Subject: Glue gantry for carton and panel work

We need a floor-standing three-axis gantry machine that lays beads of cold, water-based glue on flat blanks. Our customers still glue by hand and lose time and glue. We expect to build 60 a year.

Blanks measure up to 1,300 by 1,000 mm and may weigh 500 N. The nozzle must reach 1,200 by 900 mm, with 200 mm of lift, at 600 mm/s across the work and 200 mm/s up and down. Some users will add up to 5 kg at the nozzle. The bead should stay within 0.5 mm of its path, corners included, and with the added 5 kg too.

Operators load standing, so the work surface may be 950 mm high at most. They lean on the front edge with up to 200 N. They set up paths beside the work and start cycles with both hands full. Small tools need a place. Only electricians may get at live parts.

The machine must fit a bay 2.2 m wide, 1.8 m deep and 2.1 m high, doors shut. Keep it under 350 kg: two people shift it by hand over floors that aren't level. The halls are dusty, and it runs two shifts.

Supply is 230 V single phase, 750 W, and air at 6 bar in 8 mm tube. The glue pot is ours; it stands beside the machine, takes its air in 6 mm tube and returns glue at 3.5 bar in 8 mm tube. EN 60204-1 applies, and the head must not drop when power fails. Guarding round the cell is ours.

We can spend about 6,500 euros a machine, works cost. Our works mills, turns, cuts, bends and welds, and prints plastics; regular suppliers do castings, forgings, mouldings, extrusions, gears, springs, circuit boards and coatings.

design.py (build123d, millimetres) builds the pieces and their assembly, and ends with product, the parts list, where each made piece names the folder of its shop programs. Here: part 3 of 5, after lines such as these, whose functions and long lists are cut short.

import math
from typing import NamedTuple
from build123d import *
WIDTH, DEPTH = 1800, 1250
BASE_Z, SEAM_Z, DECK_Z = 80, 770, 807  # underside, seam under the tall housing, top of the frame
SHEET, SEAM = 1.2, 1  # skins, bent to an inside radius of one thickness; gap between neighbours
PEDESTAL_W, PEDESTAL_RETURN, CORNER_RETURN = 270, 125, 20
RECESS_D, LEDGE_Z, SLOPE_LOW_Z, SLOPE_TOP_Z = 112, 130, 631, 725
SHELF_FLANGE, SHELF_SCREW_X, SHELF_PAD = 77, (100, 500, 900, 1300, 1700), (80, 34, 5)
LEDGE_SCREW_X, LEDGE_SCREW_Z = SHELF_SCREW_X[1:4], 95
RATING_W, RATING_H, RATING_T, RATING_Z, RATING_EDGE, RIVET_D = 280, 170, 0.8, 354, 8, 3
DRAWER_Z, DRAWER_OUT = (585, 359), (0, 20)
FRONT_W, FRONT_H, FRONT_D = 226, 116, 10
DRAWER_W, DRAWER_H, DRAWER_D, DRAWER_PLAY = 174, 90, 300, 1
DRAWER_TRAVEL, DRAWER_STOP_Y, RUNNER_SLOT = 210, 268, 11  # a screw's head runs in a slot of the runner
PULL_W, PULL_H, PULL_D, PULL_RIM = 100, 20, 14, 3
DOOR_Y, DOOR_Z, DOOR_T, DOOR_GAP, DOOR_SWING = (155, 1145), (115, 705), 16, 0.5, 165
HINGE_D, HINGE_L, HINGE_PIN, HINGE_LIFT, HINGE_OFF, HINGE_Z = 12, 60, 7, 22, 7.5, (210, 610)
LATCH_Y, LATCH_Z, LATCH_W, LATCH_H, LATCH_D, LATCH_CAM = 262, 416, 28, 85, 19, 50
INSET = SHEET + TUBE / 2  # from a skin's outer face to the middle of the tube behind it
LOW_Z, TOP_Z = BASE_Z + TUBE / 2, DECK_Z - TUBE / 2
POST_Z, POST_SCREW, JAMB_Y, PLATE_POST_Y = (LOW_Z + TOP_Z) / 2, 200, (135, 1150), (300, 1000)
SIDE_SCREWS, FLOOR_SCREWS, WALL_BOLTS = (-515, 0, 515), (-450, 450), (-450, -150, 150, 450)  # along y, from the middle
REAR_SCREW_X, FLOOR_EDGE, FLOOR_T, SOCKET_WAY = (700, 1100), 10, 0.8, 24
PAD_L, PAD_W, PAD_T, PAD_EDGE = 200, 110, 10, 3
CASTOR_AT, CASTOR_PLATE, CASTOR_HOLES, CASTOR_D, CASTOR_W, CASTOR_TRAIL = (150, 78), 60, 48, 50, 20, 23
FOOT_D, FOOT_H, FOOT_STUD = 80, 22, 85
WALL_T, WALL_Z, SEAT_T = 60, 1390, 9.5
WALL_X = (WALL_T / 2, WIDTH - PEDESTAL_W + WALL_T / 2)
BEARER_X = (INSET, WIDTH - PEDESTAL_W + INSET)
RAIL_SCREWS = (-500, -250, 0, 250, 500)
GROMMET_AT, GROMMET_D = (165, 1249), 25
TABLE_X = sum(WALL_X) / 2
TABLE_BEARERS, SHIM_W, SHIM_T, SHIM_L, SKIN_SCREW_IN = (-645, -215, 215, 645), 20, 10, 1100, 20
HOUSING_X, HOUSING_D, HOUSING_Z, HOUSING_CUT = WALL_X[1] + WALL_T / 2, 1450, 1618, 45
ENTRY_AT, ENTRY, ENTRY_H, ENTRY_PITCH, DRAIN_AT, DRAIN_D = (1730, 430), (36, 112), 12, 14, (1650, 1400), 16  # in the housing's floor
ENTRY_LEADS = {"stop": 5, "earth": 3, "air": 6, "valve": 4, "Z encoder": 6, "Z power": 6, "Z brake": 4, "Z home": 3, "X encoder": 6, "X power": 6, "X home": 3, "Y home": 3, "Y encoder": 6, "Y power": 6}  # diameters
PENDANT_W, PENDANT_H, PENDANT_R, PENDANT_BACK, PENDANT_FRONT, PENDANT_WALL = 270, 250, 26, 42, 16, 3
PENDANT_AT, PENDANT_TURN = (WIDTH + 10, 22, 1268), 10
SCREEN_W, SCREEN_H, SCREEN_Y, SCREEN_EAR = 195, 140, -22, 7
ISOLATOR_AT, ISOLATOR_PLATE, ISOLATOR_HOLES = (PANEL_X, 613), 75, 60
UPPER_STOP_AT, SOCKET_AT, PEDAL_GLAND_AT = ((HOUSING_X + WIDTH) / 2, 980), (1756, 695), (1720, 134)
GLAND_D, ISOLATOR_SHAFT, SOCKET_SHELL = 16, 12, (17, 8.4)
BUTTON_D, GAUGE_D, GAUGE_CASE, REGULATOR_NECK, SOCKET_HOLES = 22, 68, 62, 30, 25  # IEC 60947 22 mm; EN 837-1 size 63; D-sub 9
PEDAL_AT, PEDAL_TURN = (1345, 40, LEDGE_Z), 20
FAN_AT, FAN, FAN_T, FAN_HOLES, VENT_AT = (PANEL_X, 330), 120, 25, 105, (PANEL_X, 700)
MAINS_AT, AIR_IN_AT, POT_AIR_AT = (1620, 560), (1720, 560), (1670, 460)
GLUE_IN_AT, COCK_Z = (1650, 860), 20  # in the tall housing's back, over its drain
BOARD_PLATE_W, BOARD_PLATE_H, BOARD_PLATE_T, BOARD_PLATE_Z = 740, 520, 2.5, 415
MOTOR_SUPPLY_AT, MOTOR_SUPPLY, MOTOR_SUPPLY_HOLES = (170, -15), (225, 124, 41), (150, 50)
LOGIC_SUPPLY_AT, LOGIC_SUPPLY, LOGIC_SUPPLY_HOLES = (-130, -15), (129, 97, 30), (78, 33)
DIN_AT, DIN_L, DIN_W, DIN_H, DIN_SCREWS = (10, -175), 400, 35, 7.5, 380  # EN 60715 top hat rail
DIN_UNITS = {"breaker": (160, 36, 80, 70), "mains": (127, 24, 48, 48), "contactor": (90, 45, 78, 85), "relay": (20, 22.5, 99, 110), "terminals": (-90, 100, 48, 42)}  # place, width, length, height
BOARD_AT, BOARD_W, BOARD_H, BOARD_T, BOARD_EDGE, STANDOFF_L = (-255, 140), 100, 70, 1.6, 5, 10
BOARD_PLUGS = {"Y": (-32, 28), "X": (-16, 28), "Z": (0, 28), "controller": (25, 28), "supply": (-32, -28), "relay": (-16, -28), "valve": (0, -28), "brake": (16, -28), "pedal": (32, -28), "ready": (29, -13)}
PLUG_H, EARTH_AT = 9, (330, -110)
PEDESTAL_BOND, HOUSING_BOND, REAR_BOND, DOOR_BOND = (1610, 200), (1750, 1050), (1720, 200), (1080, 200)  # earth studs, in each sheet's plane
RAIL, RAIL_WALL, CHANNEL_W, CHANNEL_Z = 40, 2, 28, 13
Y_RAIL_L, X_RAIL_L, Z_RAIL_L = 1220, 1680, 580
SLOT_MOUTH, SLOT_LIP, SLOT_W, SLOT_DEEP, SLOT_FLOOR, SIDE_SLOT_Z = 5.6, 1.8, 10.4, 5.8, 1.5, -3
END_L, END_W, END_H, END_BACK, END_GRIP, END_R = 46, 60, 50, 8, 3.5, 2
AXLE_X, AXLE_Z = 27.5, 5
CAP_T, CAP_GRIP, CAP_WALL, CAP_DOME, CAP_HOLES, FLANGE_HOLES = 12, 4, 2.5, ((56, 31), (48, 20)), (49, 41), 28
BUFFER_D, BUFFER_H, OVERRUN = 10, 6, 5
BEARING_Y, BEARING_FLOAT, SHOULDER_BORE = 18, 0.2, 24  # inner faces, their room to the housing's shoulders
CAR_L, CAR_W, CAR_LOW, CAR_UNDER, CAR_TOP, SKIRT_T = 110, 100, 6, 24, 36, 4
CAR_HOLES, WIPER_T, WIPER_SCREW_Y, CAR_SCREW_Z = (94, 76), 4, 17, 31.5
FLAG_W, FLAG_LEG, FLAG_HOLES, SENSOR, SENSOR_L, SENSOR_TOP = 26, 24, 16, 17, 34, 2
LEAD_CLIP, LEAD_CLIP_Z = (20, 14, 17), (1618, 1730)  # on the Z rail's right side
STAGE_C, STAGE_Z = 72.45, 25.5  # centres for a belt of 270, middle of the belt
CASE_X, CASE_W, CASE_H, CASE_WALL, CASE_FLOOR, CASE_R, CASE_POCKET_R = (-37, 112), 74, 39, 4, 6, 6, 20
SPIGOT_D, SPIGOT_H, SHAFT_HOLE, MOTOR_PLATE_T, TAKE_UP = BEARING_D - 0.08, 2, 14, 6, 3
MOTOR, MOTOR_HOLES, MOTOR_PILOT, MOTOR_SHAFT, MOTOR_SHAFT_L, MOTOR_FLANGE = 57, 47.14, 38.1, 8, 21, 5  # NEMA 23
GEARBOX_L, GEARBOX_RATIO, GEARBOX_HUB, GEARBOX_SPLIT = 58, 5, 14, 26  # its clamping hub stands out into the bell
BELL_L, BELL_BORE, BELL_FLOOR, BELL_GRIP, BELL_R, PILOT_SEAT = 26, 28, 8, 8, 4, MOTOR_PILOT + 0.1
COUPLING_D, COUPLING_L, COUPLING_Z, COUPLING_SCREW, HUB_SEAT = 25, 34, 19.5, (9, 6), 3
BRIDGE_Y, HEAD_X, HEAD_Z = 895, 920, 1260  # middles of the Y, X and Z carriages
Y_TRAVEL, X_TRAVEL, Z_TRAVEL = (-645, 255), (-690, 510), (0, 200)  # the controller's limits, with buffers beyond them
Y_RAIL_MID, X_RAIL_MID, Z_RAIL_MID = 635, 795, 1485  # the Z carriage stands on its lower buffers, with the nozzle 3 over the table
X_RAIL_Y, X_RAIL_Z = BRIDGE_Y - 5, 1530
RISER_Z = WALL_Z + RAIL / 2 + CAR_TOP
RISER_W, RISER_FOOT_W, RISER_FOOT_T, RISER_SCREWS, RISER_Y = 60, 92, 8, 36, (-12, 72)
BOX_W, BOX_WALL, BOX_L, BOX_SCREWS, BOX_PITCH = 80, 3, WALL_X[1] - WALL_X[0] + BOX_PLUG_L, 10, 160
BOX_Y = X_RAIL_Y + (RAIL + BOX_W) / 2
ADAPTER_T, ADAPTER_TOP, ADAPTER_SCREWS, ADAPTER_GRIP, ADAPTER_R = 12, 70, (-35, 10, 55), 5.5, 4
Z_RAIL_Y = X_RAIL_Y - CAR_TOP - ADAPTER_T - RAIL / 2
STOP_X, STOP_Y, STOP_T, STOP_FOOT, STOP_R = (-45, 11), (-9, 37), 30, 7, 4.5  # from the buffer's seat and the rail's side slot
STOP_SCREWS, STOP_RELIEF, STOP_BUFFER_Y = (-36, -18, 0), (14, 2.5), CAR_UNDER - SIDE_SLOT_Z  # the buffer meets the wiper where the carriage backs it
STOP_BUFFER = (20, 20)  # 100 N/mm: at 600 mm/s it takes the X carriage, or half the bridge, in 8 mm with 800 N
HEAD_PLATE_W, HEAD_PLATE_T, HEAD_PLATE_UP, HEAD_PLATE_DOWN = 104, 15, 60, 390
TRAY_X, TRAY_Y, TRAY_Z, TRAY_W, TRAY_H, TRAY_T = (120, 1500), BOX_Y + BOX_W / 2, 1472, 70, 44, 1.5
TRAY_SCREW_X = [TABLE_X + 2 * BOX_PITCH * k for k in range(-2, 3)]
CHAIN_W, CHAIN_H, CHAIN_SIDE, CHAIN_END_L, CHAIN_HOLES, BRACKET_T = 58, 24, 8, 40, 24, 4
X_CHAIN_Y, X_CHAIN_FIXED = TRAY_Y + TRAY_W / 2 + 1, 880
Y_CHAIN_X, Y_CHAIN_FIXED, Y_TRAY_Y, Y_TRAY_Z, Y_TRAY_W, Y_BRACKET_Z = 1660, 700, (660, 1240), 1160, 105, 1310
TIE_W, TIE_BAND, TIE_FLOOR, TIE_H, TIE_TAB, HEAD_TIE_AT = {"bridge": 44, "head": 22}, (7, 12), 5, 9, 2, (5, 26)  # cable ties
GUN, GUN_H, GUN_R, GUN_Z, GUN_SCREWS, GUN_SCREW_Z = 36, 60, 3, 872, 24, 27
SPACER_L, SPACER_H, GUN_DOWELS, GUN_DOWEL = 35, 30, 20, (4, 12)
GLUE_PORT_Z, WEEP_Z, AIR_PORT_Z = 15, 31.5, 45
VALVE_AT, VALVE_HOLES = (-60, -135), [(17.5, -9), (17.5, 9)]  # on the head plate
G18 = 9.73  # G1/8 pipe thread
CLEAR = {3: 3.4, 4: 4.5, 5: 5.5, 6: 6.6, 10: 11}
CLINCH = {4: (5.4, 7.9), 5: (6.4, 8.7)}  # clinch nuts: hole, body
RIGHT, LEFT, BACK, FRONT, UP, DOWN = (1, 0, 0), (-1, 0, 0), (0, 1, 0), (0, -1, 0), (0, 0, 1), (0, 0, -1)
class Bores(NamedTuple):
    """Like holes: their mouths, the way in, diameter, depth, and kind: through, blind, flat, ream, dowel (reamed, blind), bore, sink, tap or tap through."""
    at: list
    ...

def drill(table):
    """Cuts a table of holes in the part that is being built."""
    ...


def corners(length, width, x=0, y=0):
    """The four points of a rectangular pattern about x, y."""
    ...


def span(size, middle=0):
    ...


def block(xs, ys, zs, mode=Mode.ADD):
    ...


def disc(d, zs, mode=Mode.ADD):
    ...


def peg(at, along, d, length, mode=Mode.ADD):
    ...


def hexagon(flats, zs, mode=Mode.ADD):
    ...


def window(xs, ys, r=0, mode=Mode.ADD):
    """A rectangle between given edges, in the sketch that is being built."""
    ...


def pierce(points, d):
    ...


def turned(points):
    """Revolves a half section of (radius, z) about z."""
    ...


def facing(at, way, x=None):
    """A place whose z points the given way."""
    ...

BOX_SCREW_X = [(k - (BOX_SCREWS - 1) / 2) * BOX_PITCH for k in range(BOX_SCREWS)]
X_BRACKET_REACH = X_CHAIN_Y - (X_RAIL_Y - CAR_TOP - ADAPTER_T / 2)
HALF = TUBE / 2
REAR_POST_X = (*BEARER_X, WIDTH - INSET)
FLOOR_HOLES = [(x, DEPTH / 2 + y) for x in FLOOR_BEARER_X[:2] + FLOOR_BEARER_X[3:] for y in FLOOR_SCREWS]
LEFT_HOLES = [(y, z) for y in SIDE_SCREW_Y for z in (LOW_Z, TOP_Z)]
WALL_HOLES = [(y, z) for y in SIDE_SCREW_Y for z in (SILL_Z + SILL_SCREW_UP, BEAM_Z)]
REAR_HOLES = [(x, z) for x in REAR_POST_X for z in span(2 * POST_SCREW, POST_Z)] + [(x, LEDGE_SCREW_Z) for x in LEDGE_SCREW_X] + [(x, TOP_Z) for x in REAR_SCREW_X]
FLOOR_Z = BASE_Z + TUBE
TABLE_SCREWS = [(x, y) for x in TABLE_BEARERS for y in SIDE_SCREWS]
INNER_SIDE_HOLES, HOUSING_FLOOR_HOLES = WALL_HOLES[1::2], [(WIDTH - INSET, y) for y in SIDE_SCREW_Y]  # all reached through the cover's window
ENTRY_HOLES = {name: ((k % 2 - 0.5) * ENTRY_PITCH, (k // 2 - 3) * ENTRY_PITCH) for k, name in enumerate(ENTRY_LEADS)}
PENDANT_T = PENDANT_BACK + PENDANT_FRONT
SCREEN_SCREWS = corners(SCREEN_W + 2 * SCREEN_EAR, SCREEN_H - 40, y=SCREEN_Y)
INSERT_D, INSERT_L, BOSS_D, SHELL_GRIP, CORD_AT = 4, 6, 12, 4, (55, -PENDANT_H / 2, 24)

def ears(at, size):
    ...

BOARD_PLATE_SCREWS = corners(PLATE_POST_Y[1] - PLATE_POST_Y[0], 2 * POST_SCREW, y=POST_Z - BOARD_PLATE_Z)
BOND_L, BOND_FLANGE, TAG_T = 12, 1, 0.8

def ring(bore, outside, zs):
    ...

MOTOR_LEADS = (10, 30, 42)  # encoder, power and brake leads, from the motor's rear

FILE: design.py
# Bought: air and glue

VALVE_PORTS = [Bores([(0, -13.5, 9)], BACK, G18, 8, "tap through"), Bores([(x, 13.5, 9) for x in (-8, 8)], FRONT, G18, 8, "tap through")]


def make_valve_body():
    with BuildPart() as part:
        block(span(44), span(27), (0, 18))
        drill([*VALVE_PORTS, Bores([(x, y, 0) for x, y in VALVE_HOLES], UP, 3.3, 18)])
    return part.part


def make_valve_coil():
    with BuildPart() as part:
        block((-34, -22), span(22), (0.5, 18))
        block((-60, -34), span(26), (0.5, 21))
        block((-58, -36), (13, 38), (1, 20))
        peg((-60, 0, 10), LEFT, 14, 8)
    return part.part


def fitting(d, tube, elbow=False):
    """Push-in fitting: the thread points to -z; an elbow takes its tube from +x."""
    with BuildPart() as part:
        disc(d, (-4 if d < 6 else -6, 0))
        hexagon(round(d + 3), (0, 5))
        disc(tube + 4.5, (5, 19))
        if elbow:
            peg((0, 0, 12), RIGHT, tube + 4, 22)
            peg((0, 0, 12), RIGHT, 0.4 * d, 22, Mode.SUBTRACT)
            peg((8, 0, 12), RIGHT, tube, 14, Mode.SUBTRACT)
        else:
            disc(tube, (5, 19), Mode.SUBTRACT)
        disc(d / 2, (-6, 15), Mode.SUBTRACT)
    return part.part


# Bought: what sits in a panel has z = 0 on the panel's outer face, and z pointing out

def make_gland():
    with BuildPart() as part:
        turned([(4, -8), (GLAND_D / 2, -8), (GLAND_D / 2, 5.5), (10.6, 5.5), (10.6, 19), (7.6, 25), (4, 25)])
        hexagon(19, (0, 3.5))
        disc(8, (0, 25), Mode.SUBTRACT)
    return part.part


def make_bulkhead():
    with BuildPart() as part:
        disc(GLAND_D, (-22, 0))
        hexagon(19, (0, 6))
        disc(14, (6, 16))
        disc(6, (-22, 16), Mode.SUBTRACT)
    return part.part


def make_glue_cock():
    with BuildPart() as part:
        disc(GLAND_D, (-22, 2 * COCK_Z + 10))
        block(span(22), span(22), (0, 2 * COCK_Z - 4))
        peg((0, -8, COCK_Z), BACK, 14.1, 16, Mode.SUBTRACT)
        peg((0, 0, COCK_Z), BACK, 8.1, 11, Mode.SUBTRACT)
        disc(8, (-22, 2 * COCK_Z + 10), Mode.SUBTRACT)
    return part.part


def make_glue_cock_lever():
    with BuildPart() as part:
        peg((0, -7.95, COCK_Z), BACK, 14, 15.9)
        peg((0, 0, COCK_Z), BACK, 8, 13)
        block(span(10), (13, 19), (COCK_Z - 7, COCK_Z + 28))
        disc(8, (0, 2 * COCK_Z), Mode.SUBTRACT)
    return part.part


def make_air_filter():
    """It hangs outside the cabinet, so its bowl drains there."""
    with BuildPart() as part:
        disc(GLAND_D, (-20, 0))
        block(span(40), span(36), (0, 44))
        peg((0, -18, 24), FRONT, 34, 65)
        disc(8, (-20, 44), Mode.SUBTRACT)
    return part.part


Y_PORTS, Y_END, SWITCH_L = 30, -52, 36


def make_air_branch():
    """Its stem sits in the filter's outlet."""
    with BuildPart() as part:
        disc(8, (Y_END + 28, Y_END + 48))
        with BuildSketch(Plane.XY.offset(Y_END)):
            SlotCenterToCenter(Y_PORTS, 14)
        extrude(amount=28)
        with GridLocations(Y_PORTS / 2, 0, 3, 1):
            disc(8, (Y_END, Y_END + 20), Mode.SUBTRACT)
        block(span(Y_PORTS), span(5), (Y_END + 18, Y_END + 24), Mode.SUBTRACT)
        disc(5.5, (Y_END + 20, Y_END + 48), Mode.SUBTRACT)
    return part.part


def make_pressure_switch():
    with BuildPart() as part:
        disc(20, (Y_END - SWITCH_L, Y_END - 2))
        disc(8, (Y_END - 2, Y_END + 17))
    return part.part


def make_regulator():
    """Air comes in from below; the gauge's tube leaves at the top, and the outlet's at the back."""
    with BuildPart() as part:
        disc(REGULATOR_NECK, (-SHEET, 20))
        block(span(40), span(40), (-48, -SHEET))
        for along, d in ((FRONT, 8), (BACK, 6), (DOWN, 6)):
            peg((0, 0, -30), along, d, 20, Mode.SUBTRACT)
        add(fluted(29, (20, 48), 10))
    return part.part


def fluted(d, zs, flutes, bore=0):
    with BuildPart() as part:
        disc(d, zs)
        chamfer(part.edges().sort_by(Axis.Z)[-1], 1.5)
        with PolarLocations(d / 2 + 1, flutes):
            disc(3.6, zs, Mode.SUBTRACT)
        if bore:
            disc(bore, zs, Mode.SUBTRACT)
    return part.part


G14, GAUGE_BACK, GAUGE_STEM = 13.16, -24, -46


def make_gauge_case():
    with BuildPart() as part:
        turned([(0, GAUGE_STEM), (G14 / 2, GAUGE_STEM), (G14 / 2, GAUGE_BACK), (GAUGE_CASE / 2, GAUGE_BACK), (GAUGE_CASE / 2, 0), (GAUGE_D / 2, 0), (GAUGE_D / 2, 5),
                (GAUGE_D / 2 - 2, 7), (GAUGE_CASE / 2 - 1, 7), (GAUGE_CASE / 2 - 1, 2), (2.5, 2), (2.5, 4.5), (0, 4.5)])
        with Locations(Rot(0, 0, 35)):  # pointer
            block((-21, 9), span(1.6), (3.6, 4.2))
        disc(6, (GAUGE_STEM, GAUGE_BACK), Mode.SUBTRACT)
    return part.part


GAUGE_HOSE = GAUGE_STEM - 18


def make_gauge_fitting():
    with BuildPart() as part:
        hexagon(17, (GAUGE_STEM - 4, GAUGE_STEM + 10))
        disc(12, (GAUGE_HOSE, GAUGE_STEM))
        disc(G14, (GAUGE_STEM - 1.5, 0), Mode.SUBTRACT)
        disc(6, (GAUGE_HOSE, 0), Mode.SUBTRACT)
    return part.part


def make_gauge_dial():
    with BuildPart() as part:
        add(ring(5, GAUGE_CASE - 2, (2, 3)))
        with PolarLocations(GAUGE_CASE / 2 - 6, 11, -45, 297):
            block(span(6), span(1), (2.6, 3), Mode.SUBTRACT)
    return part.part


def make_gauge_glass():
    with BuildPart() as part:
        disc(GAUGE_CASE - 2, (5.5, 6.5))
    return part.part


def make_gauge_clamp():
    with BuildPart() as part:
        block(span(22), span(GAUGE_D + 3), (GAUGE_BACK - 9, -SHEET))
        block(span(22), span(GAUGE_CASE + 3), (GAUGE_BACK - 2, 0), Mode.SUBTRACT)
        disc(G14, (GAUGE_STEM, 0), Mode.SUBTRACT)
    return part.part


def button_collar(d):
    with BuildPart() as part:
        turned([(0, -14), (BUTTON_D / 2, -14), (BUTTON_D / 2, 0), (d / 2, 0), (d / 2, 6), (d / 2 - 2, 8), (8, 8), (8, -2), (9, -2), (9, -10), (0, -10)])
    return part.part


def button_head(d, low, high):
    with BuildPart() as part:
        disc(17.8, (-4, -2))
        disc(15.9, (-2, low))
        disc(d, (low, high))
        fillet(part.edges().sort_by(Axis.Z)[-1], (high - low) / 2)
    return part.part


def make_contact_block():
    with BuildPart() as part:
        disc(29, (-8, -SHEET))
        block(span(30), span(38), (-47, -8))
        block(span(1), span(38), (-47, -20), Mode.SUBTRACT)
        disc(BUTTON_D, (-16, 0), Mode.SUBTRACT)
    return part.part


def make_lamp():
    with BuildPart() as part:
        turned([(0, -45), (9, -45), (9, -16), (BUTTON_D / 2, -16), (BUTTON_D / 2, 0), (14.5, 0), (14.5, 14), (0, 14)])
        fillet(part.edges().sort_by(Axis.Z)[-1], 5)
    return part.part


ISOLATOR_TAPS = [Bores([(x, y, -SHEET) for x, y in corners(ISOLATOR_HOLES, ISOLATOR_HOLES)], DOWN, 4, 6, "tap through")]


def make_isolator_plate():
    with BuildPart() as part:
        with BuildSketch():
            RectangleRounded(ISOLATOR_PLATE, ISOLATOR_PLATE, 4)
            pierce(corners(ISOLATOR_HOLES, ISOLATOR_HOLES), CLEAR[4])
            pierce([(0, 0)], 8.1)
        extrude(amount=4)
        disc(11, (0, 2), Mode.SUBTRACT)
    return part.part


def make_isolator_knob():
    with BuildPart() as part:
        turned([(0, -12), (4, -12), (4, 0.5), (5.2, 0.5), (5.2, 1.9), (4, 1.9), (4, 4.1), (32, 4.1), (31, 22), (27, 22), (27, 14), (0, 14)])
        with BuildSketch(Plane.XY.offset(14)):
            SlotOverall(62, 13)
            with Locations((-30, 0)):  # pointer
                RegularPolygon(8, 3, rotation=180)
        extrude(amount=22)
    return part.part


def make_isolator_body():
    with BuildPart() as part:
        block(span(ISOLATOR_PLATE - 3), span(ISOLATOR_PLATE - 3), (-SHEET - 6, -SHEET))
        block(span(50), span(50), (-62, -SHEET))
        disc(8.1, (-13, 0), Mode.SUBTRACT)
        drill(ISOLATOR_TAPS)
    return part.part


SOCKET_TAPS = [Bores([(x, 0, -SHEET) for x in span(SOCKET_HOLES)], DOWN, 3, 4, "tap through")]


def make_socket():
    with BuildPart() as part:
        block(span(31), span(12.5), (-SHEET - 4, -SHEET))
        with BuildSketch(Plane.XY.offset(-14)):
            RectangleRounded(*SOCKET_SHELL, 2)
        extrude(amount=22)
        drill(SOCKET_TAPS)
    return part.part


def make_plug():
    with BuildPart() as part:
        with BuildSketch(Plane.XZ):
            Polygon((-16.5, 2.5), (16.5, 2.5), (16.5, 20), (8, 42), (-8, 42), (-16.5, 20), align=None)
        extrude(amount=8, both=True)
        fillet(part.edges(), 1.5)
        with BuildSketch():
            RectangleRounded(SOCKET_SHELL[0], SOCKET_SHELL[1] - 0.06, 2)
        extrude(amount=8, mode=Mode.SUBTRACT)
    return part.part


KEY_WELL = (15, 6)  # diameter, depth under the door's face


def make_latch_body():
    with BuildPart() as part:
        with BuildSketch():
            RectangleRounded(LATCH_W, LATCH_H, 6)
        extrude(amount=4)
        block(span(LATCH_W - 10), (8 - LATCH_H / 2, -12), (1.5, 4), Mode.SUBTRACT)
        disc(LATCH_D, (-DOOR_T, 0))
        disc(12, (-DOOR_T, 4), Mode.SUBTRACT)
        disc(KEY_WELL[0], (-KEY_WELL[1], 4), Mode.SUBTRACT)
    return part.part


CAM_Z, CAM_SQUARE = span(2.5, -DOOR_T - DOOR_GAP - SHEET - 1.35), 8


def make_latch_spindle():
    """Only a triangular cabinet key turns it."""
    with BuildPart() as part:
        turned([(0, CAM_Z[1]), (5.95, CAM_Z[1]), (5.95, 0.1 - KEY_WELL[1]), (7, 0.1 - KEY_WELL[1]), (7, 2 - KEY_WELL[1]), (0, 2 - KEY_WELL[1])])
        with BuildSketch(Plane.XY.offset(2 - KEY_WELL[1])) as bit:
            RegularPolygon(6, 3)
            fillet(bit.vertices(), 1)
        extrude(amount=KEY_WELL[1] + 1)
        block(span(CAM_SQUARE), span(CAM_SQUARE), (CAM_Z[0] + 0.3, CAM_Z[1]))
        disc(4, (CAM_Z[0], CAM_Z[0] + 10), Mode.SUBTRACT)
    return part.part


def make_latch_cam():
    with BuildPart() as part:
        block((-LATCH_CAM, 8), span(16), CAM_Z)
        add(ring(12, 16, (CAM_Z[1], -DOOR_T - 0.1)))
        block(span(CAM_SQUARE + 0.1), span(CAM_SQUARE + 0.1), CAM_Z, Mode.SUBTRACT)
    return part.part


def make_pull():
    with BuildPart() as part:
        with BuildSketch():
            RectangleRounded(PULL_W + 2 * PULL_RIM, PULL_H + 2 * PULL_RIM, 4)
        extrude(amount=1.5)
        with BuildSketch():
            RectangleRounded(PULL_W, PULL_H, 2)
        extrude(amount=-PULL_D)
        with BuildSketch(Plane.YZ):  # barbs
            Polygon((-PULL_H / 2, -SHEET - 3), (PULL_H / 2, -SHEET - 3), (PULL_H / 2 + 0.6, -SHEET), (-PULL_H / 2 - 0.6, -SHEET), align=None)
        extrude(amount=PULL_W / 5, both=True)
        block(span(PULL_W - 2.4), span(PULL_H - 2.4), (1.2 - PULL_D, 2), Mode.SUBTRACT)
    return part.part


def make_grommet():
    r = GROMMET_D / 2
    with BuildPart() as part:
        turned([(0, 0.2), (r - 3, 0.2), (r - 3, -2), (r + 2, -2), (r + 2, 0), (r, 0), (r, SHEET), (r + 2, SHEET), (r + 2, SHEET + 2), (r - 3, SHEET + 2), (r - 3, 1), (0, 1)])
    return part.part


def make_cable_entry():
    """Each lead pierces a membrane of its own."""
    with BuildPart() as part:
        for lap, zs in ((2, (-2, 0)), (0, (0, FLOOR_T)), (4, (FLOOR_T, ENTRY_H))):
            with BuildSketch(Plane.XY.offset(zs[0])):
                RectangleRounded(ENTRY[0] + 2 * lap, ENTRY[1] + 2 * lap, 2 + lap)
            extrude(amount=zs[1] - zs[0])
        drill([Bores([(*ENTRY_HOLES[name], ENTRY_H)], DOWN, d, ENTRY_H + 2) for name, d in ENTRY_LEADS.items()])
    return part.part


def make_rivet():
    grip = RATING_T + SHEET
    with BuildPart() as part:
        with BuildSketch(Plane.XZ):
            with BuildLine():
                Polyline((2.65, 0), (RIVET_D / 2, 0), (RIVET_D / 2, -grip), (2.65, -grip))
                TangentArc((0, 1.8), (2.65, 0), tangent=(1, 0))
                TangentArc((0, -grip - 1.8), (2.65, -grip), tangent=(1, 0))
                Line((0, 1.8), (0, -grip - 1.8))
            make_face()
        revolve(axis=Axis.Z)
    return part.part


def make_fan_frame():
    with BuildPart() as part:
        with BuildSketch(Plane.XY.offset(-SHEET)):
            RectangleRounded(FAN, FAN, 6)
            pierce([(0, 0)], FAN - 4)
            pierce(corners(FAN_HOLES, FAN_HOLES), 4.4)
        extrude(amount=-FAN_T)
        struts = (-SHEET - FAN_T, 3 - SHEET - FAN_T)
        disc(42, struts)
        with PolarLocations(0, 2, 0, 180):
            block(span(FAN - 2), span(6), struts)
    return part.part


def make_fan_rotor():
    with BuildPart() as part:
        disc(42, (3 - SHEET - FAN_T, -4))
        with PolarLocations(37, 7), Locations(Location((0, 0, -FAN_T / 2 - 1), (35, 0, 0))):
            Box(38, 24, 1.5)
    return part.part


# Bought: feet, hinges, pedal and screen

CASTOR_H = BASE_Z - PAD_T


def make_foot():
    with BuildPart() as part:
        turned([(0, 0), (FOOT_D / 2, 0), (FOOT_D / 2, 4), (16, FOOT_H - 8), (8, FOOT_H - 8), (8, FOOT_H + FOOT_STUD), (0, FOOT_H + FOOT_STUD)])
        hexagon(19, (FOOT_H - 8, FOOT_H))
    return part.part


def make_castor_fork():
    axle = (-CASTOR_TRAIL, CASTOR_D / 2 - CASTOR_H)
    with BuildPart() as part:
        with BuildSketch(Plane.XZ):
            Polygon((-17, -10), (axle[0] - 8, axle[1]), (axle[0] - 4, axle[1] - 8), (axle[0] + 6, axle[1] - 8), (17, -16), (17, -10), align=None)
        extrude(amount=CASTOR_W / 2 + 4, both=True)
        block(span(2 * CASTOR_D), span(CASTOR_W + 2), (-CASTOR_H, -13), Mode.SUBTRACT)
        peg((axle[0], -CASTOR_W / 2 - 7, axle[1]), BACK, 10, CASTOR_W + 14)
        disc(44, (-10, -3))
        with BuildSketch():
            RectangleRounded(CASTOR_PLATE, CASTOR_PLATE, 5)
            pierce(corners(CASTOR_HOLES, CASTOR_HOLES), CLEAR[6])
        extrude(amount=-3)
    return part.part


def make_castor_wheel():
    with BuildPart() as part:
        disc(CASTOR_D, span(CASTOR_W))
        fillet(part.edges().filter_by(GeomType.CIRCLE), 3)
        disc(18, span(CASTOR_W + 1.8))
        disc(10.1, span(2 * CASTOR_W), Mode.SUBTRACT)
    return part.part


def hinge_half(side):
    """side -1 is the lower half, with the pin; the web for the weld points to -x."""
    with BuildPart() as part:
        disc(HINGE_D, (0, side * HINGE_L / 2))
        fillet(part.edges().sort_by(Axis.Z)[-1 if side > 0 else 0], 4)
        block((-HINGE_OFF, 0), span(5), (side * 2, side * (HINGE_L / 2 - 5)))
        disc(HINGE_PIN + 0.15 * (side > 0), (0, HINGE_LIFT + side), Mode.SUBTRACT if side > 0 else Mode.ADD)
    return part.part


PEDAL_PIN = (45, -35, 18)


def make_pedal_base():
    with BuildPart() as part:
        block(span(106), span(66), (0, 12))
        block((38, 53), span(66), (12, 24))
        peg((53, 0, 14), RIGHT, 12, 14)
        peg(PEDAL_PIN, BACK, 4, 70)
    return part.part


def make_pedal_treadle():
    with BuildPart() as part:
        with BuildSketch(Plane.XZ):
            Polygon((-58, 16), (53, 6), (53, 26), (-58, 32), align=None)
        extrude(amount=35, both=True)
        fillet(part.edges().filter_by(Axis.Z).group_by(Axis.X)[0], 6)
        block((-54, 53), span(66.4), (0, 24.6), Mode.SUBTRACT)
        peg(PEDAL_PIN, BACK, 4.1, 70, Mode.SUBTRACT)
    return part.part

def make_screen():
    with BuildPart() as part:
        with BuildSketch(Plane.XY.offset(PENDANT_BACK - 18)):
            window(span(SCREEN_W), span(SCREEN_H, SCREEN_Y), 4)
        extrude(amount=PENDANT_FRONT + 19)
        block(span(SCREEN_W + 4 * SCREEN_EAR), span(SCREEN_H - 24, SCREEN_Y), (PENDANT_BACK - SHELL_GRIP, PENDANT_BACK))
        block(span(SCREEN_W - 40), span(SCREEN_H - 42, SCREEN_Y - 3), (PENDANT_T - 0.5, PENDANT_T + 1), Mode.SUBTRACT)
        drill([Bores([(x, y, PENDANT_BACK) for x, y in SCREEN_SCREWS], DOWN, 3.8, SHELL_GRIP)])
    return part.part


# Bought: on the electrical plate, standing on z = 0

EAR_T = 2


def eared_unit(size, fins=0):
    """A case with a screw ear at each end, and a row of plug-in terminals sunk along one edge."""
    w, length, h = size
    with BuildPart() as part:
        block(span(w), span(length), (0, EAR_T))
        block(span(w), span(length - 22), (0, h))
        block((w / 2 - 10, w / 2), span(length - 40), (h - 9, h), Mode.SUBTRACT)
        with GridLocations(0, 10, 1, int(length - 40) // 10):
            block((w / 2 - 10, w / 2 - 1), span(8.5), (h - 9, h - 1))
        if fins:
            with GridLocations(0, (length - 30) / fins, 1, fins):
                block((-w / 2, 7 - w / 2), span(6), (8, h), Mode.SUBTRACT)
        drill([Bores([(x, y, 0) for x, y in ears((0, 0), size)], UP, CLEAR[4], EAR_T)])
    return part.part


MOTOR_SUPPLY_TAPS = [Bores([(x, y, 0) for x, y in corners(*MOTOR_SUPPLY_HOLES)], UP, 4, 7, "tap through")]
LOGIC_SUPPLY_TAPS = [Bores([(x, y, 0) for x, y in corners(*LOGIC_SUPPLY_HOLES)[::3]], UP, 3, 5, "tap through")]


def supply(size, taps):
    length, w, h = size
    with BuildPart() as part:
        block(span(length), span(w), (0, h))
        block((length / 2 - 17, length / 2), span(w), (h / 2, h), Mode.SUBTRACT)
        with GridLocations(0, 9.5, 1, 8):  # terminal barriers
            block((length / 2 - 17, length / 2 - 2), span(1.2), (h / 2, h / 2 + 8))
        block((length / 2 - 17, length / 2), span(w), (h / 2 + 8, h / 2 + 9.5))  # their cover
        with GridLocations(0, 10, 1, 8):  # vents
            block((10 - length / 2, length / 2 - 30), span(4), (h - 1.5, h), Mode.SUBTRACT)
        drill(taps)
    return part.part


def make_din_rail():
    with BuildPart() as part:
        block(span(DIN_L), span(DIN_W), (DIN_H - 1, DIN_H))
        block(span(DIN_L), span(27), (0, DIN_H))
        block(span(DIN_L), span(25), (1, DIN_H), Mode.SUBTRACT)
        drill([Bores([(x, 0, 0) for x in span(DIN_SCREWS)], UP, CLEAR[4], 1)])
    return part.part


def din_unit(kind):
    _, w, length, h = DIN_UNITS[kind]
    with BuildPart() as part:
        block(span(w), span(length), (DIN_H - 4, 0.7 * h))
        block(span(w), span(min(45, length - 20)), (0.7 * h, h))
        block(span(w), span(DIN_W), (DIN_H - 1, DIN_H), Mode.SUBTRACT)
        block(span(w), span(DIN_W - 3), (0, DIN_H), Mode.SUBTRACT)
        with GridLocations(10, length - 10, int(w // 10), 2):
            disc(5, (0.7 * h - 4, h), Mode.SUBTRACT)
    return part.part


def clinch_nut(d):
    shank, body = CLINCH[d]
    with BuildPart() as part:
        turned([(d / 2, -0.9), (shank / 2, -0.9), (shank / 2, 0), (body / 2, 0), (body / 2, 2), (d / 2, 2)])
    return part.part


def make_earth_stud():
    with BuildPart() as part:
        disc(5, (0, 16))
        chamfer(part.edges().sort_by(Axis.Z)[-1], 0.6)
    return part.part


def make_earth_terminal():
    with BuildPart() as part:
        add(ring(5.3, 10, (0, TAG_T)))
        block(span(4), (-12, -4), (0, TAG_T))
        peg((0, -10, 2.6), FRONT, 5, 10)
    return part.part


WALL_BOLT_L = 20


def make_wall_bolt():
    with BuildPart() as part:
        disc(10, (-WALL_BOLT_L, 0))
        disc(22, (0, 1.5))
        hexagon(15, (1.5, 9))
    return part.part


# Places

def way(place, direction):
    return tuple(round(v, 6) for v in (place * Pos(direction)).position - place.position)


def spot(place, point=(0, 0, 0)):
    return tuple(round(v, 3) for v in (place * Pos(point)).position)


def at(places, piece):
    return [place * piece for place in places]


def on(places, points, z=0):
    """Each of the points, at height z, in each of the places."""
    return [place * Pos(x, y, z) for place in places for x, y in points]


def side(x):
    """A panel's place across x: its own x is the machine's y, its own y the machine's z."""
    return facing((x, 0, 0), RIGHT, BACK)


def front(y):
    return facing((0, y, 0), FRONT, RIGHT)


def across(x, z):
    return Location((x, DEPTH / 2, z), (0, 0, 90))


OVER = Rot(180, 0, 0)
PANEL, REAR = front(0), front(DEPTH)
POSTS = [facing((x, y, POST_Z), face, UP) for x, y, face in [*[(x, INSET, BACK) for x in BEARER_X], *[(x, DEPTH - INSET, BACK) for x in REAR_POST_X], *[(WIDTH - INSET, y, BACK) for y in JAMB_Y], *[(BEARER_X[1], y, RIGHT) for y in PLATE_POST_Y]]]
PADS = [facing((x, y, BASE_Z - PAD_T / 2), UP if (x > 0) == (y > 0) else DOWN, LEFT if x else RIGHT) for x, y in corners(WIDTH, DEPTH, WIDTH / 2, DEPTH / 2)]
FEET = corners(WIDTH - 2 * INSET, DEPTH - 2 * INSET, WIDTH / 2, DEPTH / 2)
CASTORS = [Location((x, y, CASTOR_H), (0, 0, 90)) for x, y in corners(WIDTH - 2 * CASTOR_AT[0], DEPTH - 2 * CASTOR_AT[1], WIDTH / 2, DEPTH / 2)]
DRAWERS = [Pos(PEDESTAL_W / 2, SHEET - FRONT_D - out, z) for z, out in zip(DRAWER_Z, DRAWER_OUT)]
DRAWER_STOPS = [d * facing((-DRAWER_W / 2, DRAWER_STOP_Y, 0), LEFT) for d in DRAWERS]
DOOR = side(WIDTH + DOOR_GAP + DOOR_T)
LATCH = DOOR * Pos(LATCH_Y, LATCH_Z)
HINGES = [Pos(WIDTH + HINGE_OFF, DOOR_Y[1] + HINGE_OFF, z) for z in HINGE_Z]
WALL_PANELS = [side(x) for x in (-SHEET, WALL_X[1] - WALL_T / 2 - SHEET, WALL_T)]
TABLE = Pos(TABLE_X, DEPTH / 2, DECK_Z + SHIM_T)
SHELF = Pos(WIDTH / 2, 0, DECK_Z)
SHELF_HOLES, LEDGE_HOLES = [(x, TOP_Z) for x in SHELF_SCREW_X], [(x, LEDGE_SCREW_Z) for x in LEDGE_SCREW_X]
RATING = front(RECESS_D) * Pos(WIDTH / 2, RATING_Z)
PENDANT = Pos(PENDANT_AT) * Rot(0, 0, -PENDANT_TURN) * side(0)
PEDAL = Location(PEDAL_AT, (0, 0, PEDAL_TURN))
PLATE = side(BEARER_X[1] + HALF) * Pos(sum(PLATE_POST_Y) / 2, BOARD_PLATE_Z)
UNITS = PLATE * Pos(0, 0, BOARD_PLATE_T)
FAN_PLACE, MAINS, AIR_IN, POT_AIR = [REAR * Pos(p) * Rot(0, 180, 0) for p in (FAN_AT, MAINS_AT, AIR_IN_AT, POT_AIR_AT)]
GLUE_IN = front(HOUSING_D) * Pos(GLUE_IN_AT) * Rot(0, 180, 0)
GLANDS = [MAINS, PANEL * Pos(PEDAL_GLAND_AT), PENDANT * facing(CORD_AT, FRONT, RIGHT)]
GLAND_NUTS = [p * Pos(0, 0, -t) * OVER for p, t in zip([*GLANDS, POT_AIR, GLUE_IN, AIR_IN], (SHEET, SHEET, PENDANT_WALL, SHEET, SHEET, SHEET))]
RIVET_NUTS = [  # in sets that face one way: floor, table and tall housing, left, rear, ledge, electrical plate, and both faces of each wall
    on([Pos()], FLOOR_HOLES, FLOOR_Z), on([TABLE], TABLE_SCREWS, -SHIM_T) + on([Pos()], HOUSING_FLOOR_HOLES, DECK_Z), [p * OVER for p in on([side(0)], LEFT_HOLES, SHEET)], [p * OVER for p in on([REAR], REAR_HOLES, SHEET)],
    on([PANEL], LEDGE_HOLES, -SHEET), on([PLATE], BOARD_PLATE_SCREWS),
    *[[p * turn for p in on([side(x)], INNER_SIDE_HOLES if x == HOUSING_X else WALL_HOLES)] for wall in WALL_X for x, turn in zip(span(WALL_T, wall), (OVER, Pos()))]]
BONDS = [*[PANEL * Pos(*p, -SHEET) * OVER * Rot(0, 0, 180) for p in (PEDESTAL_BOND, HOUSING_BOND)], REAR * Pos(*REAR_BOND, SHEET), DOOR * Pos(*DOOR_BOND, -SHEET) * OVER]

MODULES = [*[facing((x, Y_RAIL_MID, WALL_Z + RAIL / 2), UP, BACK) for x in WALL_X], facing((X_RAIL_MID, X_RAIL_Y, X_RAIL_Z), FRONT, RIGHT), facing((HEAD_X, Z_RAIL_Y, Z_RAIL_MID), FRONT, UP)]  # Y left, Y right, X, Z
RAIL_L = (Y_RAIL_L, Y_RAIL_L, X_RAIL_L, Z_RAIL_L)
CARS = [m * Pos(x, 0, 0) for m, x in zip(MODULES, (BRIDGE_Y - Y_RAIL_MID, BRIDGE_Y - Y_RAIL_MID, HEAD_X - X_RAIL_MID, HEAD_Z - Z_RAIL_MID))]
CAR_ENDS = [c * Rot(0, 0, a) for c in CARS for a in (0, 180)]
ENDS = [m * Rot(0, 0, a) * Pos(length / 2, 0, 0) for m, length in zip(MODULES, RAIL_L) for a in (0, 180)]  # drive end, idler end
AXLES = [e * facing((AXLE_X, 0, AXLE_Z), FRONT, RIGHT) for e in ENDS]
BEARINGS = [a * Rot(turn, 0, 0) * Pos(0, 0, BEARING_Y) for a in AXLES for turn in (0, 180)]
STAGES = [AXLES[k] * Pos(0, 0, END_W / 2) for k in (2, 4)]  # Y, X
BELL = AXLES[6] * Pos(0, 0, END_W / 2)
GEARBOX = BELL * Pos(0, 0, BELL_L)
MOTORS = [*[s * Pos(STAGE_C, 0, CASE_H + MOTOR_PLATE_T) for s in STAGES], GEARBOX * Pos(0, 0, GEARBOX_L)]
COUPLINGS = [a * Pos(0, 0, END_W / 2 + COUPLING_Z) for a in (AXLES[0], AXLES[2] * OVER)]
SENSORS = [c * facing((travel[1] - SENSOR_L / 2, -RAIL / 2, SIDE_SLOT_Z), FRONT, RIGHT) for c, travel in zip(CARS[1:], (Y_TRAVEL, X_TRAVEL, Z_TRAVEL))]
RISER_FEET = [Pos(x, BRIDGE_Y, RISER_Z) for x in WALL_X]
RISERS = [Pos(x, X_RAIL_Y, RISER_Z + RISER_FOOT_T) for x in WALL_X]
ADAPTER = front(X_RAIL_Y - CAR_TOP) * Pos(HEAD_X, X_RAIL_Z)
HEAD = front(Z_RAIL_Y - CAR_TOP) * Pos(HEAD_X, HEAD_Z)
SEAT_SLOTS = [facing((x, DEPTH / 2 + y, WALL_Z), DOWN, BACK) for x in WALL_X for y in RAIL_SCREWS]
BOX = Pos(TABLE_X, BOX_Y, X_RAIL_Z)
BOX_SLOTS = [BOX * facing((x, -BOX_W / 2, 0), BACK, RIGHT) for x in BOX_SCREW_X]
TRAY_NUTS = [facing((x, TRAY_Y, X_RAIL_Z), BACK, RIGHT) for x in TRAY_SCREW_X]
ADAPTER_SLOTS = [facing((HEAD_X, Z_RAIL_Y + RAIL / 2, X_RAIL_Z + z), BACK, UP) for z in ADAPTER_SCREWS]
LEAD_CLIPS = [MODULES[3] * facing((z - Z_RAIL_MID, -RAIL / 2, SIDE_SLOT_Z), FRONT, RIGHT) for z in LEAD_CLIP_Z]
LIMITS = [(m, s, limit + s * (CAR_L / 2 + WIPER_T + OVERRUN + STOP_BUFFER[1]))  # module, way and place of each stop; the head's lower stop is its end housing
          for m, travel in enumerate((Y_TRAVEL, Y_TRAVEL, X_TRAVEL, Z_TRAVEL)) for s, limit in zip((-1, 1), travel) if limit]
STOPS = [CARS[m] * facing((x, (RAIL + STOP_T) / 2, SIDE_SLOT_Z), (0, -s, 0), (s, 0, 0)) for m, s, x in LIMITS]
STOP_SLOTS = [[CARS[m] * facing((x + s * screw, RAIL / 2, SIDE_SLOT_Z), BACK, RIGHT) for k, s, x in LIMITS if k == m for screw in STOP_SCREWS] for m in range(4)]
SLOTS = [fixing + stops for fixing, stops in zip((SEAT_SLOTS[:5], SEAT_SLOTS[5:] + SENSORS[:1], BOX_SLOTS + SENSORS[1:2], ADAPTER_SLOTS + SENSORS[2:]), STOP_SLOTS)]  # by module
BRIDGE_TIE, HEAD_TIE = Pos(spot(ENDS[4], (AXLE_X - FLANGE_HOLES / 2, END_W / 2, AXLE_Z + FLANGE_HOLES / 2))), HEAD * Pos(*HEAD_TIE_AT, HEAD_PLATE_T)
X_BRACKET = Pos(HEAD_X, X_CHAIN_Y - X_BRACKET_REACH, X_RAIL_Z + ADAPTER_TOP)
CHAIN_ENDS = [Location((Y_CHAIN_X, Y_CHAIN_FIXED, Y_TRAY_Z + TRAY_T), (0, 0, -90)), Pos(X_CHAIN_FIXED, X_CHAIN_Y, TRAY_Z + TRAY_T),
              Location((Y_CHAIN_X, BRIDGE_Y, Y_BRACKET_Z + BRACKET_T), (0, 0, -90)), X_BRACKET * Pos(0, X_BRACKET_REACH, BRACKET_T)]  # fixed Y, fixed X, moving Y, moving X
CHAIN_SCREWS = [(0, y) for y in span(CHAIN_HOLES)]
GUN_PLACE = Pos(HEAD_X, Z_RAIL_Y - CAR_TOP - HEAD_PLATE_T - SPACER_L - GUN / 2, GUN_Z)
VALVE = HEAD * Pos(*VALVE_AT, HEAD_PLATE_T)
VALVE_OUT, VALVE_IN = VALVE * facing(VALVE_PORTS[0].at[0], FRONT, RIGHT), VALVE * facing(VALVE_PORTS[1].at[1], BACK, RIGHT)
GLUE_ELBOW, AIR_ELBOW = GUN_PLACE * facing((0, -GUN / 2, GLUE_PORT_Z), FRONT, UP), GUN_PLACE * facing((GUN / 2, 0, AIR_PORT_Z), RIGHT, UP)


# Copies by name, and steps of assembly

def nth(name, k=0, count=1):
    """The k-th set of so many copies of a piece."""
    return [f"{name}-{k * count + i + 1}" for i in range(count)]


def kit(k, *names):
    """The k-th set of each piece: a name, or a name and a count."""
    return [copy for name in names for copy in (nth(name, k) if isinstance(name, str) else nth(name[0], k, name[1]))]


def every(name, count):
    return nth(name, 0, count)


def put(copies, source=None, travel=40):
    copies = [copies] if isinstance(copies, str) else copies
    return {"put": copies, "from": source, "travel": travel} if source else {"put": copies}


def led(copy, *moves):
    """A copy that comes in round a corner: its moves, from its place outward."""
    return {"put": [copy], "path": moves}


def group(name, steps, source, travel):
    return [{"group": name, "steps": steps}, put("@" + name, source, travel)]


RAILS, BELTS = ["Y rail-1", "Y rail-2", "X rail-1", "Z rail-1"], ["Y belt-1", "Y belt-2", "X belt-1", "Z belt-1"]
RODS = [nth("Y rod", 0, 2), nth("Y rod", 1, 2), every("X rod", 2), every("Z rod", 2)]
SHAFTS = ["Drive shaft-1", "Idler shaft-1", "Through shaft-1", "Idler shaft-2", "Drive shaft-2", "Idler shaft-3", "Drive shaft-3", "Idler shaft-4"]
SLOT_NUTS, FRAME_NUTS = ([[f"{name}-{sum(map(len, sets[:m])) + i + 1}" for i in range(len(places))] for m, places in enumerate(sets)] for name, sets in (("Slot nut", SLOTS), ("Rivet nut", RIVET_NUTS)))
MODULE_STOPS = [[k for k, limit in enumerate(LIMITS) if limit[0] == m] for m in range(4)]


def rivet_nut_steps(sets):
    return [put(FRAME_NUTS[k], way(RIVET_NUTS[k][0], UP)) for k in sets]


def bond_steps(k):
    return [put(copy, way(BONDS[k], UP)) for copy in kit(k, "Bond stud", "Bond terminal", "Bond nut")]


def rail_kit(m):
    return [RAILS[m], BELTS[m], *RODS[m], *SLOT_NUTS[m], *kit(m, ("End housing", 2), ("Housing screw", 4), ("End cap", 2), ("Cap screw", 8), ("Bearing outer ring", 4), ("Circlip", 4)),
            *kit(m - 1, "Home sensor", "Sensor screw"), *[copy for k in MODULE_STOPS[m] for copy in kit(k, "Travel stop", "Travel stop buffer", ("Travel stop screw", 3))]]


def carriage_kit(m):
    return kit(m, "Carriage", ("Roller bush", 2), ("Eccentric bush", 2), ("Roller", 4), ("Roller screw", 4), ("Belt anchor", 2), ("Belt clamp", 2), ("Clamp screw", 4), ("Tension screw", 2),
               ("Lock screw", 2), ("Wiper", 2), ("Wiper screw", 4)) + (kit(m - 1, "Home flag", ("Flag screw", 2)) if m else []) + nth("Carriage dowel", m - 2, 2) * (m > 1)


def axle_kit(e):
    return [SHAFTS[e], *kit(e, "Pulley", "Pulley screws", ("Bearing inner ring", 2))]


def end_steps(e):
    """An end unit, built on the bench: one bearing is pressed onto the shaft beforehand, the other by its inner ring with the shaft's far end on an anvil."""
    first, second = (kit(b, "Bearing inner ring", "Bearing outer ring") for b in (2 * e, 2 * e + 1))
    near, far = way(AXLES[e], UP), way(AXLES[e], DOWN)
    return [put(nth("End housing", e)), *[put(every("Buffer", 2), UP)] * (e == len(ENDS) - 1), put(kit(e, "Pulley", "Pulley screws"), way(ENDS[e], RIGHT), 50),
            *group(f"shaft {e + 1}", [put(SHAFTS[e]), put(first, near, 60)], near, 100), put(second, far, 60), put(nth("Circlip", 2 * e), near, 60), put(nth("Circlip", 2 * e + 1), far, 60)]


def module_steps(m):
    """A linear module, built on the bench."""
    ahead, top, under, aside, other = (way(MODULES[m], d) for d in (RIGHT, UP, DOWN, FRONT, BACK))
    ends, length = (2 * m, 2 * m + 1), RAIL_L[m] + 20
    steps = [put(RAILS[m]), put(RODS[m], ahead, length), put(SLOT_NUTS[m] + every("Lead clip", 2) * (m == 3), ahead, length),
             *group(f"carriage {m + 1}", [put(nth("Carriage", m)), *[put(nth("Carriage dowel", m - 2, 2), top)] * (m > 1), put(kit(m, ("Roller bush", 2), ("Eccentric bush", 2)), under),
                                          put(nth("Roller", m, 4), under), put(nth("Roller screw", m, 4), under)], ahead, length)]
    for e in ends:
        out = way(ENDS[e], RIGHT)
        steps += [put(nth("Belt clamp", e), out, length), put(nth("Belt anchor", e), top), put(kit(e, "Tension screw", "Lock screw"), out, length), put(nth("Wiper", e), out, length), put(nth("Wiper screw", e, 2), out, 20),
                  *group(f"end {e + 1}", end_steps(e), out, 40), put(nth("Housing screw", e, 2), out, 70)]
    steps += [{"put": [BELTS[m]], "in_place": "threaded"}, put(nth("Clamp screw", m, 4), top)]
    for e in ends:
        steps += [put(nth("End cap", e), way(ENDS[e], RIGHT)), put(nth("Cap screw", e, 4), way(ENDS[e], RIGHT))]
    if m:
        steps += [put(kit(m - 1, "Home flag", "Home sensor"), aside), put(kit(m - 1, ("Flag screw", 2), "Sensor screw"), aside)]
    for k in MODULE_STOPS[m]:
        steps += [*group(f"stop {k + 1}", [put(nth("Travel stop", k)), put(nth("Travel stop buffer", k), way(STOPS[k], LEFT))], other, 40), put(nth("Travel stop screw", k, 3), other)]
    return steps


def stage_steps(k, axis):
    """The motor comes with the belt on its pulley, and the loop is slid onto the large pulley at the open end of the case."""
    out, back = way(STAGES[k], UP), way(STAGES[k], DOWN)
    geared = [put([f"{axis} motor-1", f"{axis} rotor-1"]), put(kit(k, "Small pulley", "Small pulley screws"), back), put(nth("Motor plate", k), back), put(nth("Motor screw", k, 4), out, 150),
              {"put": nth("Stage belt", k), "in_place": "wound"}]
    return [put(nth("Drive case", k), out), put(nth("Case screw", k, 4), out, 60), put(kit(k, "Large pulley", "Large pulley screws"), out),
            *group(f"{axis} motor with its plate", geared, out, 40), put(nth("Motor plate screw", k, 4), out), put(nth("Belt cover", k), out), put(nth("Belt cover screw", k, 2), out)]


def wall_steps(k):
    frame = [put(nth("Wall sill", k)), put(nth("Wall post", 2 * k), FRONT), put(nth("Wall post", 2 * k + 1), BACK), put(nth("Wall beam", k), UP, 60), put(nth("Rail seat", k), UP), *rivet_nut_steps((6 + 2 * k, 7 + 2 * k))]
    return [*group(f"wall {k + 1}", frame, UP, 60), put(nth("Wall bolt", k, len(WALL_BOLTS)), UP, 70), put(nth("Wall nut", k, len(WALL_BOLTS)), DOWN, 70)]


# Cables and hoses

def run(body, points, r):
    """Stations along straight runs on one body, with each corner rounded off from r before it to r after it."""
    points = [Vector(p) for p in points]
    ways = [(b - a).normalized() for a, b in zip(points, points[1:])]
    stations = [(points[0], ways[0])]
    for p, before, after in zip(points[1:], ways, ways[1:]):
        stations += [(p - before * r, before), (p + after * r, after)]
    return [[body, [round(v, 1) for v in p], [round(v, 3) for v in d]] for p, d in [*stations, (points[-1], ways[-1])]]


def cable(d, stations, finish="black rubber"):
    return {"d": d, "finish": finish, "through": stations}


def lead(d, points, finish="black rubber"):
    return cable(d, run("frame", points, 3.5 * d), finish)


WIRING_X, RISING_Y = 1735, 600  # plane of the wiring in front of the plate; where the harness rises to the Y chain


def port(at, size, x=0, y=0):
    """From a terminal on top of a unit on the plate, out to the wiring."""
    p = spot(UNITS, (at[0] + x, at[1] + y, size[2]))
    return [p, (WIRING_X, *p[1:])]


def covered(at, size, y):
    """From under a supply's terminal cover, out to the wiring."""
    z = size[2] / 2 + 4
    return [spot(UNITS, (at[0] + size[0] / 2 - 17, at[1] + y, z)), *port(at, (0, 0, z), size[0] / 2 + 25, y)]


def din(kind, end, x=0):
    place, _, length, h = DIN_UNITS[kind]
    return port((place, DIN_AT[1]), (0, 0, 0.7 * h), x, end * (length / 2 - 5))


def board(plug):
    return port(BOARD_AT, (0, 0, STANDOFF_L - BOARD_PLATE_T + BOARD_T + PLUG_H), *BOARD_PLUGS[plug])


def behind(at, depth, y=200):
    """From the back of a device on the front, in to the wiring."""
    return [(at[0], depth, at[1]), (at[0], y, at[1])]


def rising(source, name):
    """From the wiring up through the lead's own hole in the housing's floor."""
    return [*source, *[spot(Pos(*ENTRY_AT, z), ENTRY_HOLES[name]) for z in span(160, DECK_Z)]]


def wire(d, first, second, finish="black rubber"):
    return lead(d, first + second[::-1], finish)


Y_CHAIN_LOW, X_CHAIN_LOW, Y_CHAIN_HIGH, X_CHAIN_HIGH = (spot(end)[2] + 4 + CHAIN_H / 2 for end in CHAIN_ENDS)
Y_LOOP, X_LOOP = 1080, 480  # where each chain lifts off its tray; that place moves by half the stroke
LANES = {"encoder": -17, "power": -11, "brake": -6, "valve": -2, "air": 3, "glue": 10, "Z": 15.5, "X": 18.5}  # side by side in chains and ties
UPPER_LAYER, TIED = 7, (0, sum(TIE_BAND) / 2, TIE_FLOOR + TIE_H / 2)


def y_chain(x, layer=0):
    return [["frame", (x, Y_CHAIN_FIXED + CHAIN_END_L / 2, Y_CHAIN_LOW - layer), BACK], ["frame", (x, Y_LOOP, Y_CHAIN_LOW - layer), BACK], ["bridge", (x, BRIDGE_Y + CHAIN_END_L / 2, Y_CHAIN_HIGH + layer), FRONT]]


def x_chain(y, layer=0):
    return [["bridge", (X_CHAIN_FIXED - CHAIN_END_L / 2, y, X_CHAIN_LOW - layer), LEFT], ["bridge", (X_LOOP, y, X_CHAIN_LOW - layer), LEFT], ["X carriage", (HEAD_X - CHAIN_END_L / 2, y, X_CHAIN_HIGH + layer), RIGHT]]


def to_bridge(source, lane, layer=0):
    """Up the tall housing and through the Y chain."""
    x, y = Y_CHAIN_X + lane, RISING_Y + lane + layer
    return run("frame", [*source, (x, y, Y_TRAY_Z - 110), (x, y, Y_CHAIN_LOW - layer), (x, Y_TRAY_Y[0], Y_CHAIN_LOW - layer)], 28) + y_chain(x, layer)


def on_bridge(lane, rest, layer=0):
    return run("bridge", [(Y_CHAIN_X + lane, BRIDGE_Y - 30, Y_CHAIN_HIGH + layer), (Y_CHAIN_X + lane, BRIDGE_Y - 90 + layer, Y_CHAIN_HIGH + layer), *rest], 26)


def to_carriage(source, lane):
    """On from the Y chain, through the tie on the X module's end into the tray, and through the X chain."""
    (x, _, over), y = spot(BRIDGE_TIE * Pos(lane, 0, 0), TIED), X_CHAIN_Y + lane
    rest = [(x, BRIDGE_Y - 90, over), (x, y, over), (x, y, X_CHAIN_LOW), (TRAY_X[1], y, X_CHAIN_LOW)]
    return to_bridge(source, lane) + on_bridge(lane, rest) + x_chain(y) + [["X carriage", (HEAD_X + CHAIN_END_L / 2, y, X_CHAIN_HIGH), RIGHT]]


def to_head(source, lane):
    """Over the X carriage, and down in front of the Z rail in a loop that folds as the head rises."""
    return to_carriage(source, lane) + [["X carriage", (HEAD_X + 75, X_RAIL_Y - 50 + lane, 1730), (0, -1, 0.5)], ["X carriage", (HEAD_X + 46 + lane, Z_RAIL_Y - 62, 1690), (-0.3, 0, -1)],
                                        ["head", spot(HEAD_TIE * Pos(lane - HEAD_TIE_AT[0], 0, 0), TIED), DOWN]]


def motor_lead(k, length, i):
    return spot(MOTORS[k], (-MOTOR / 2 - 5, 0, length - MOTOR_LEADS[i]))
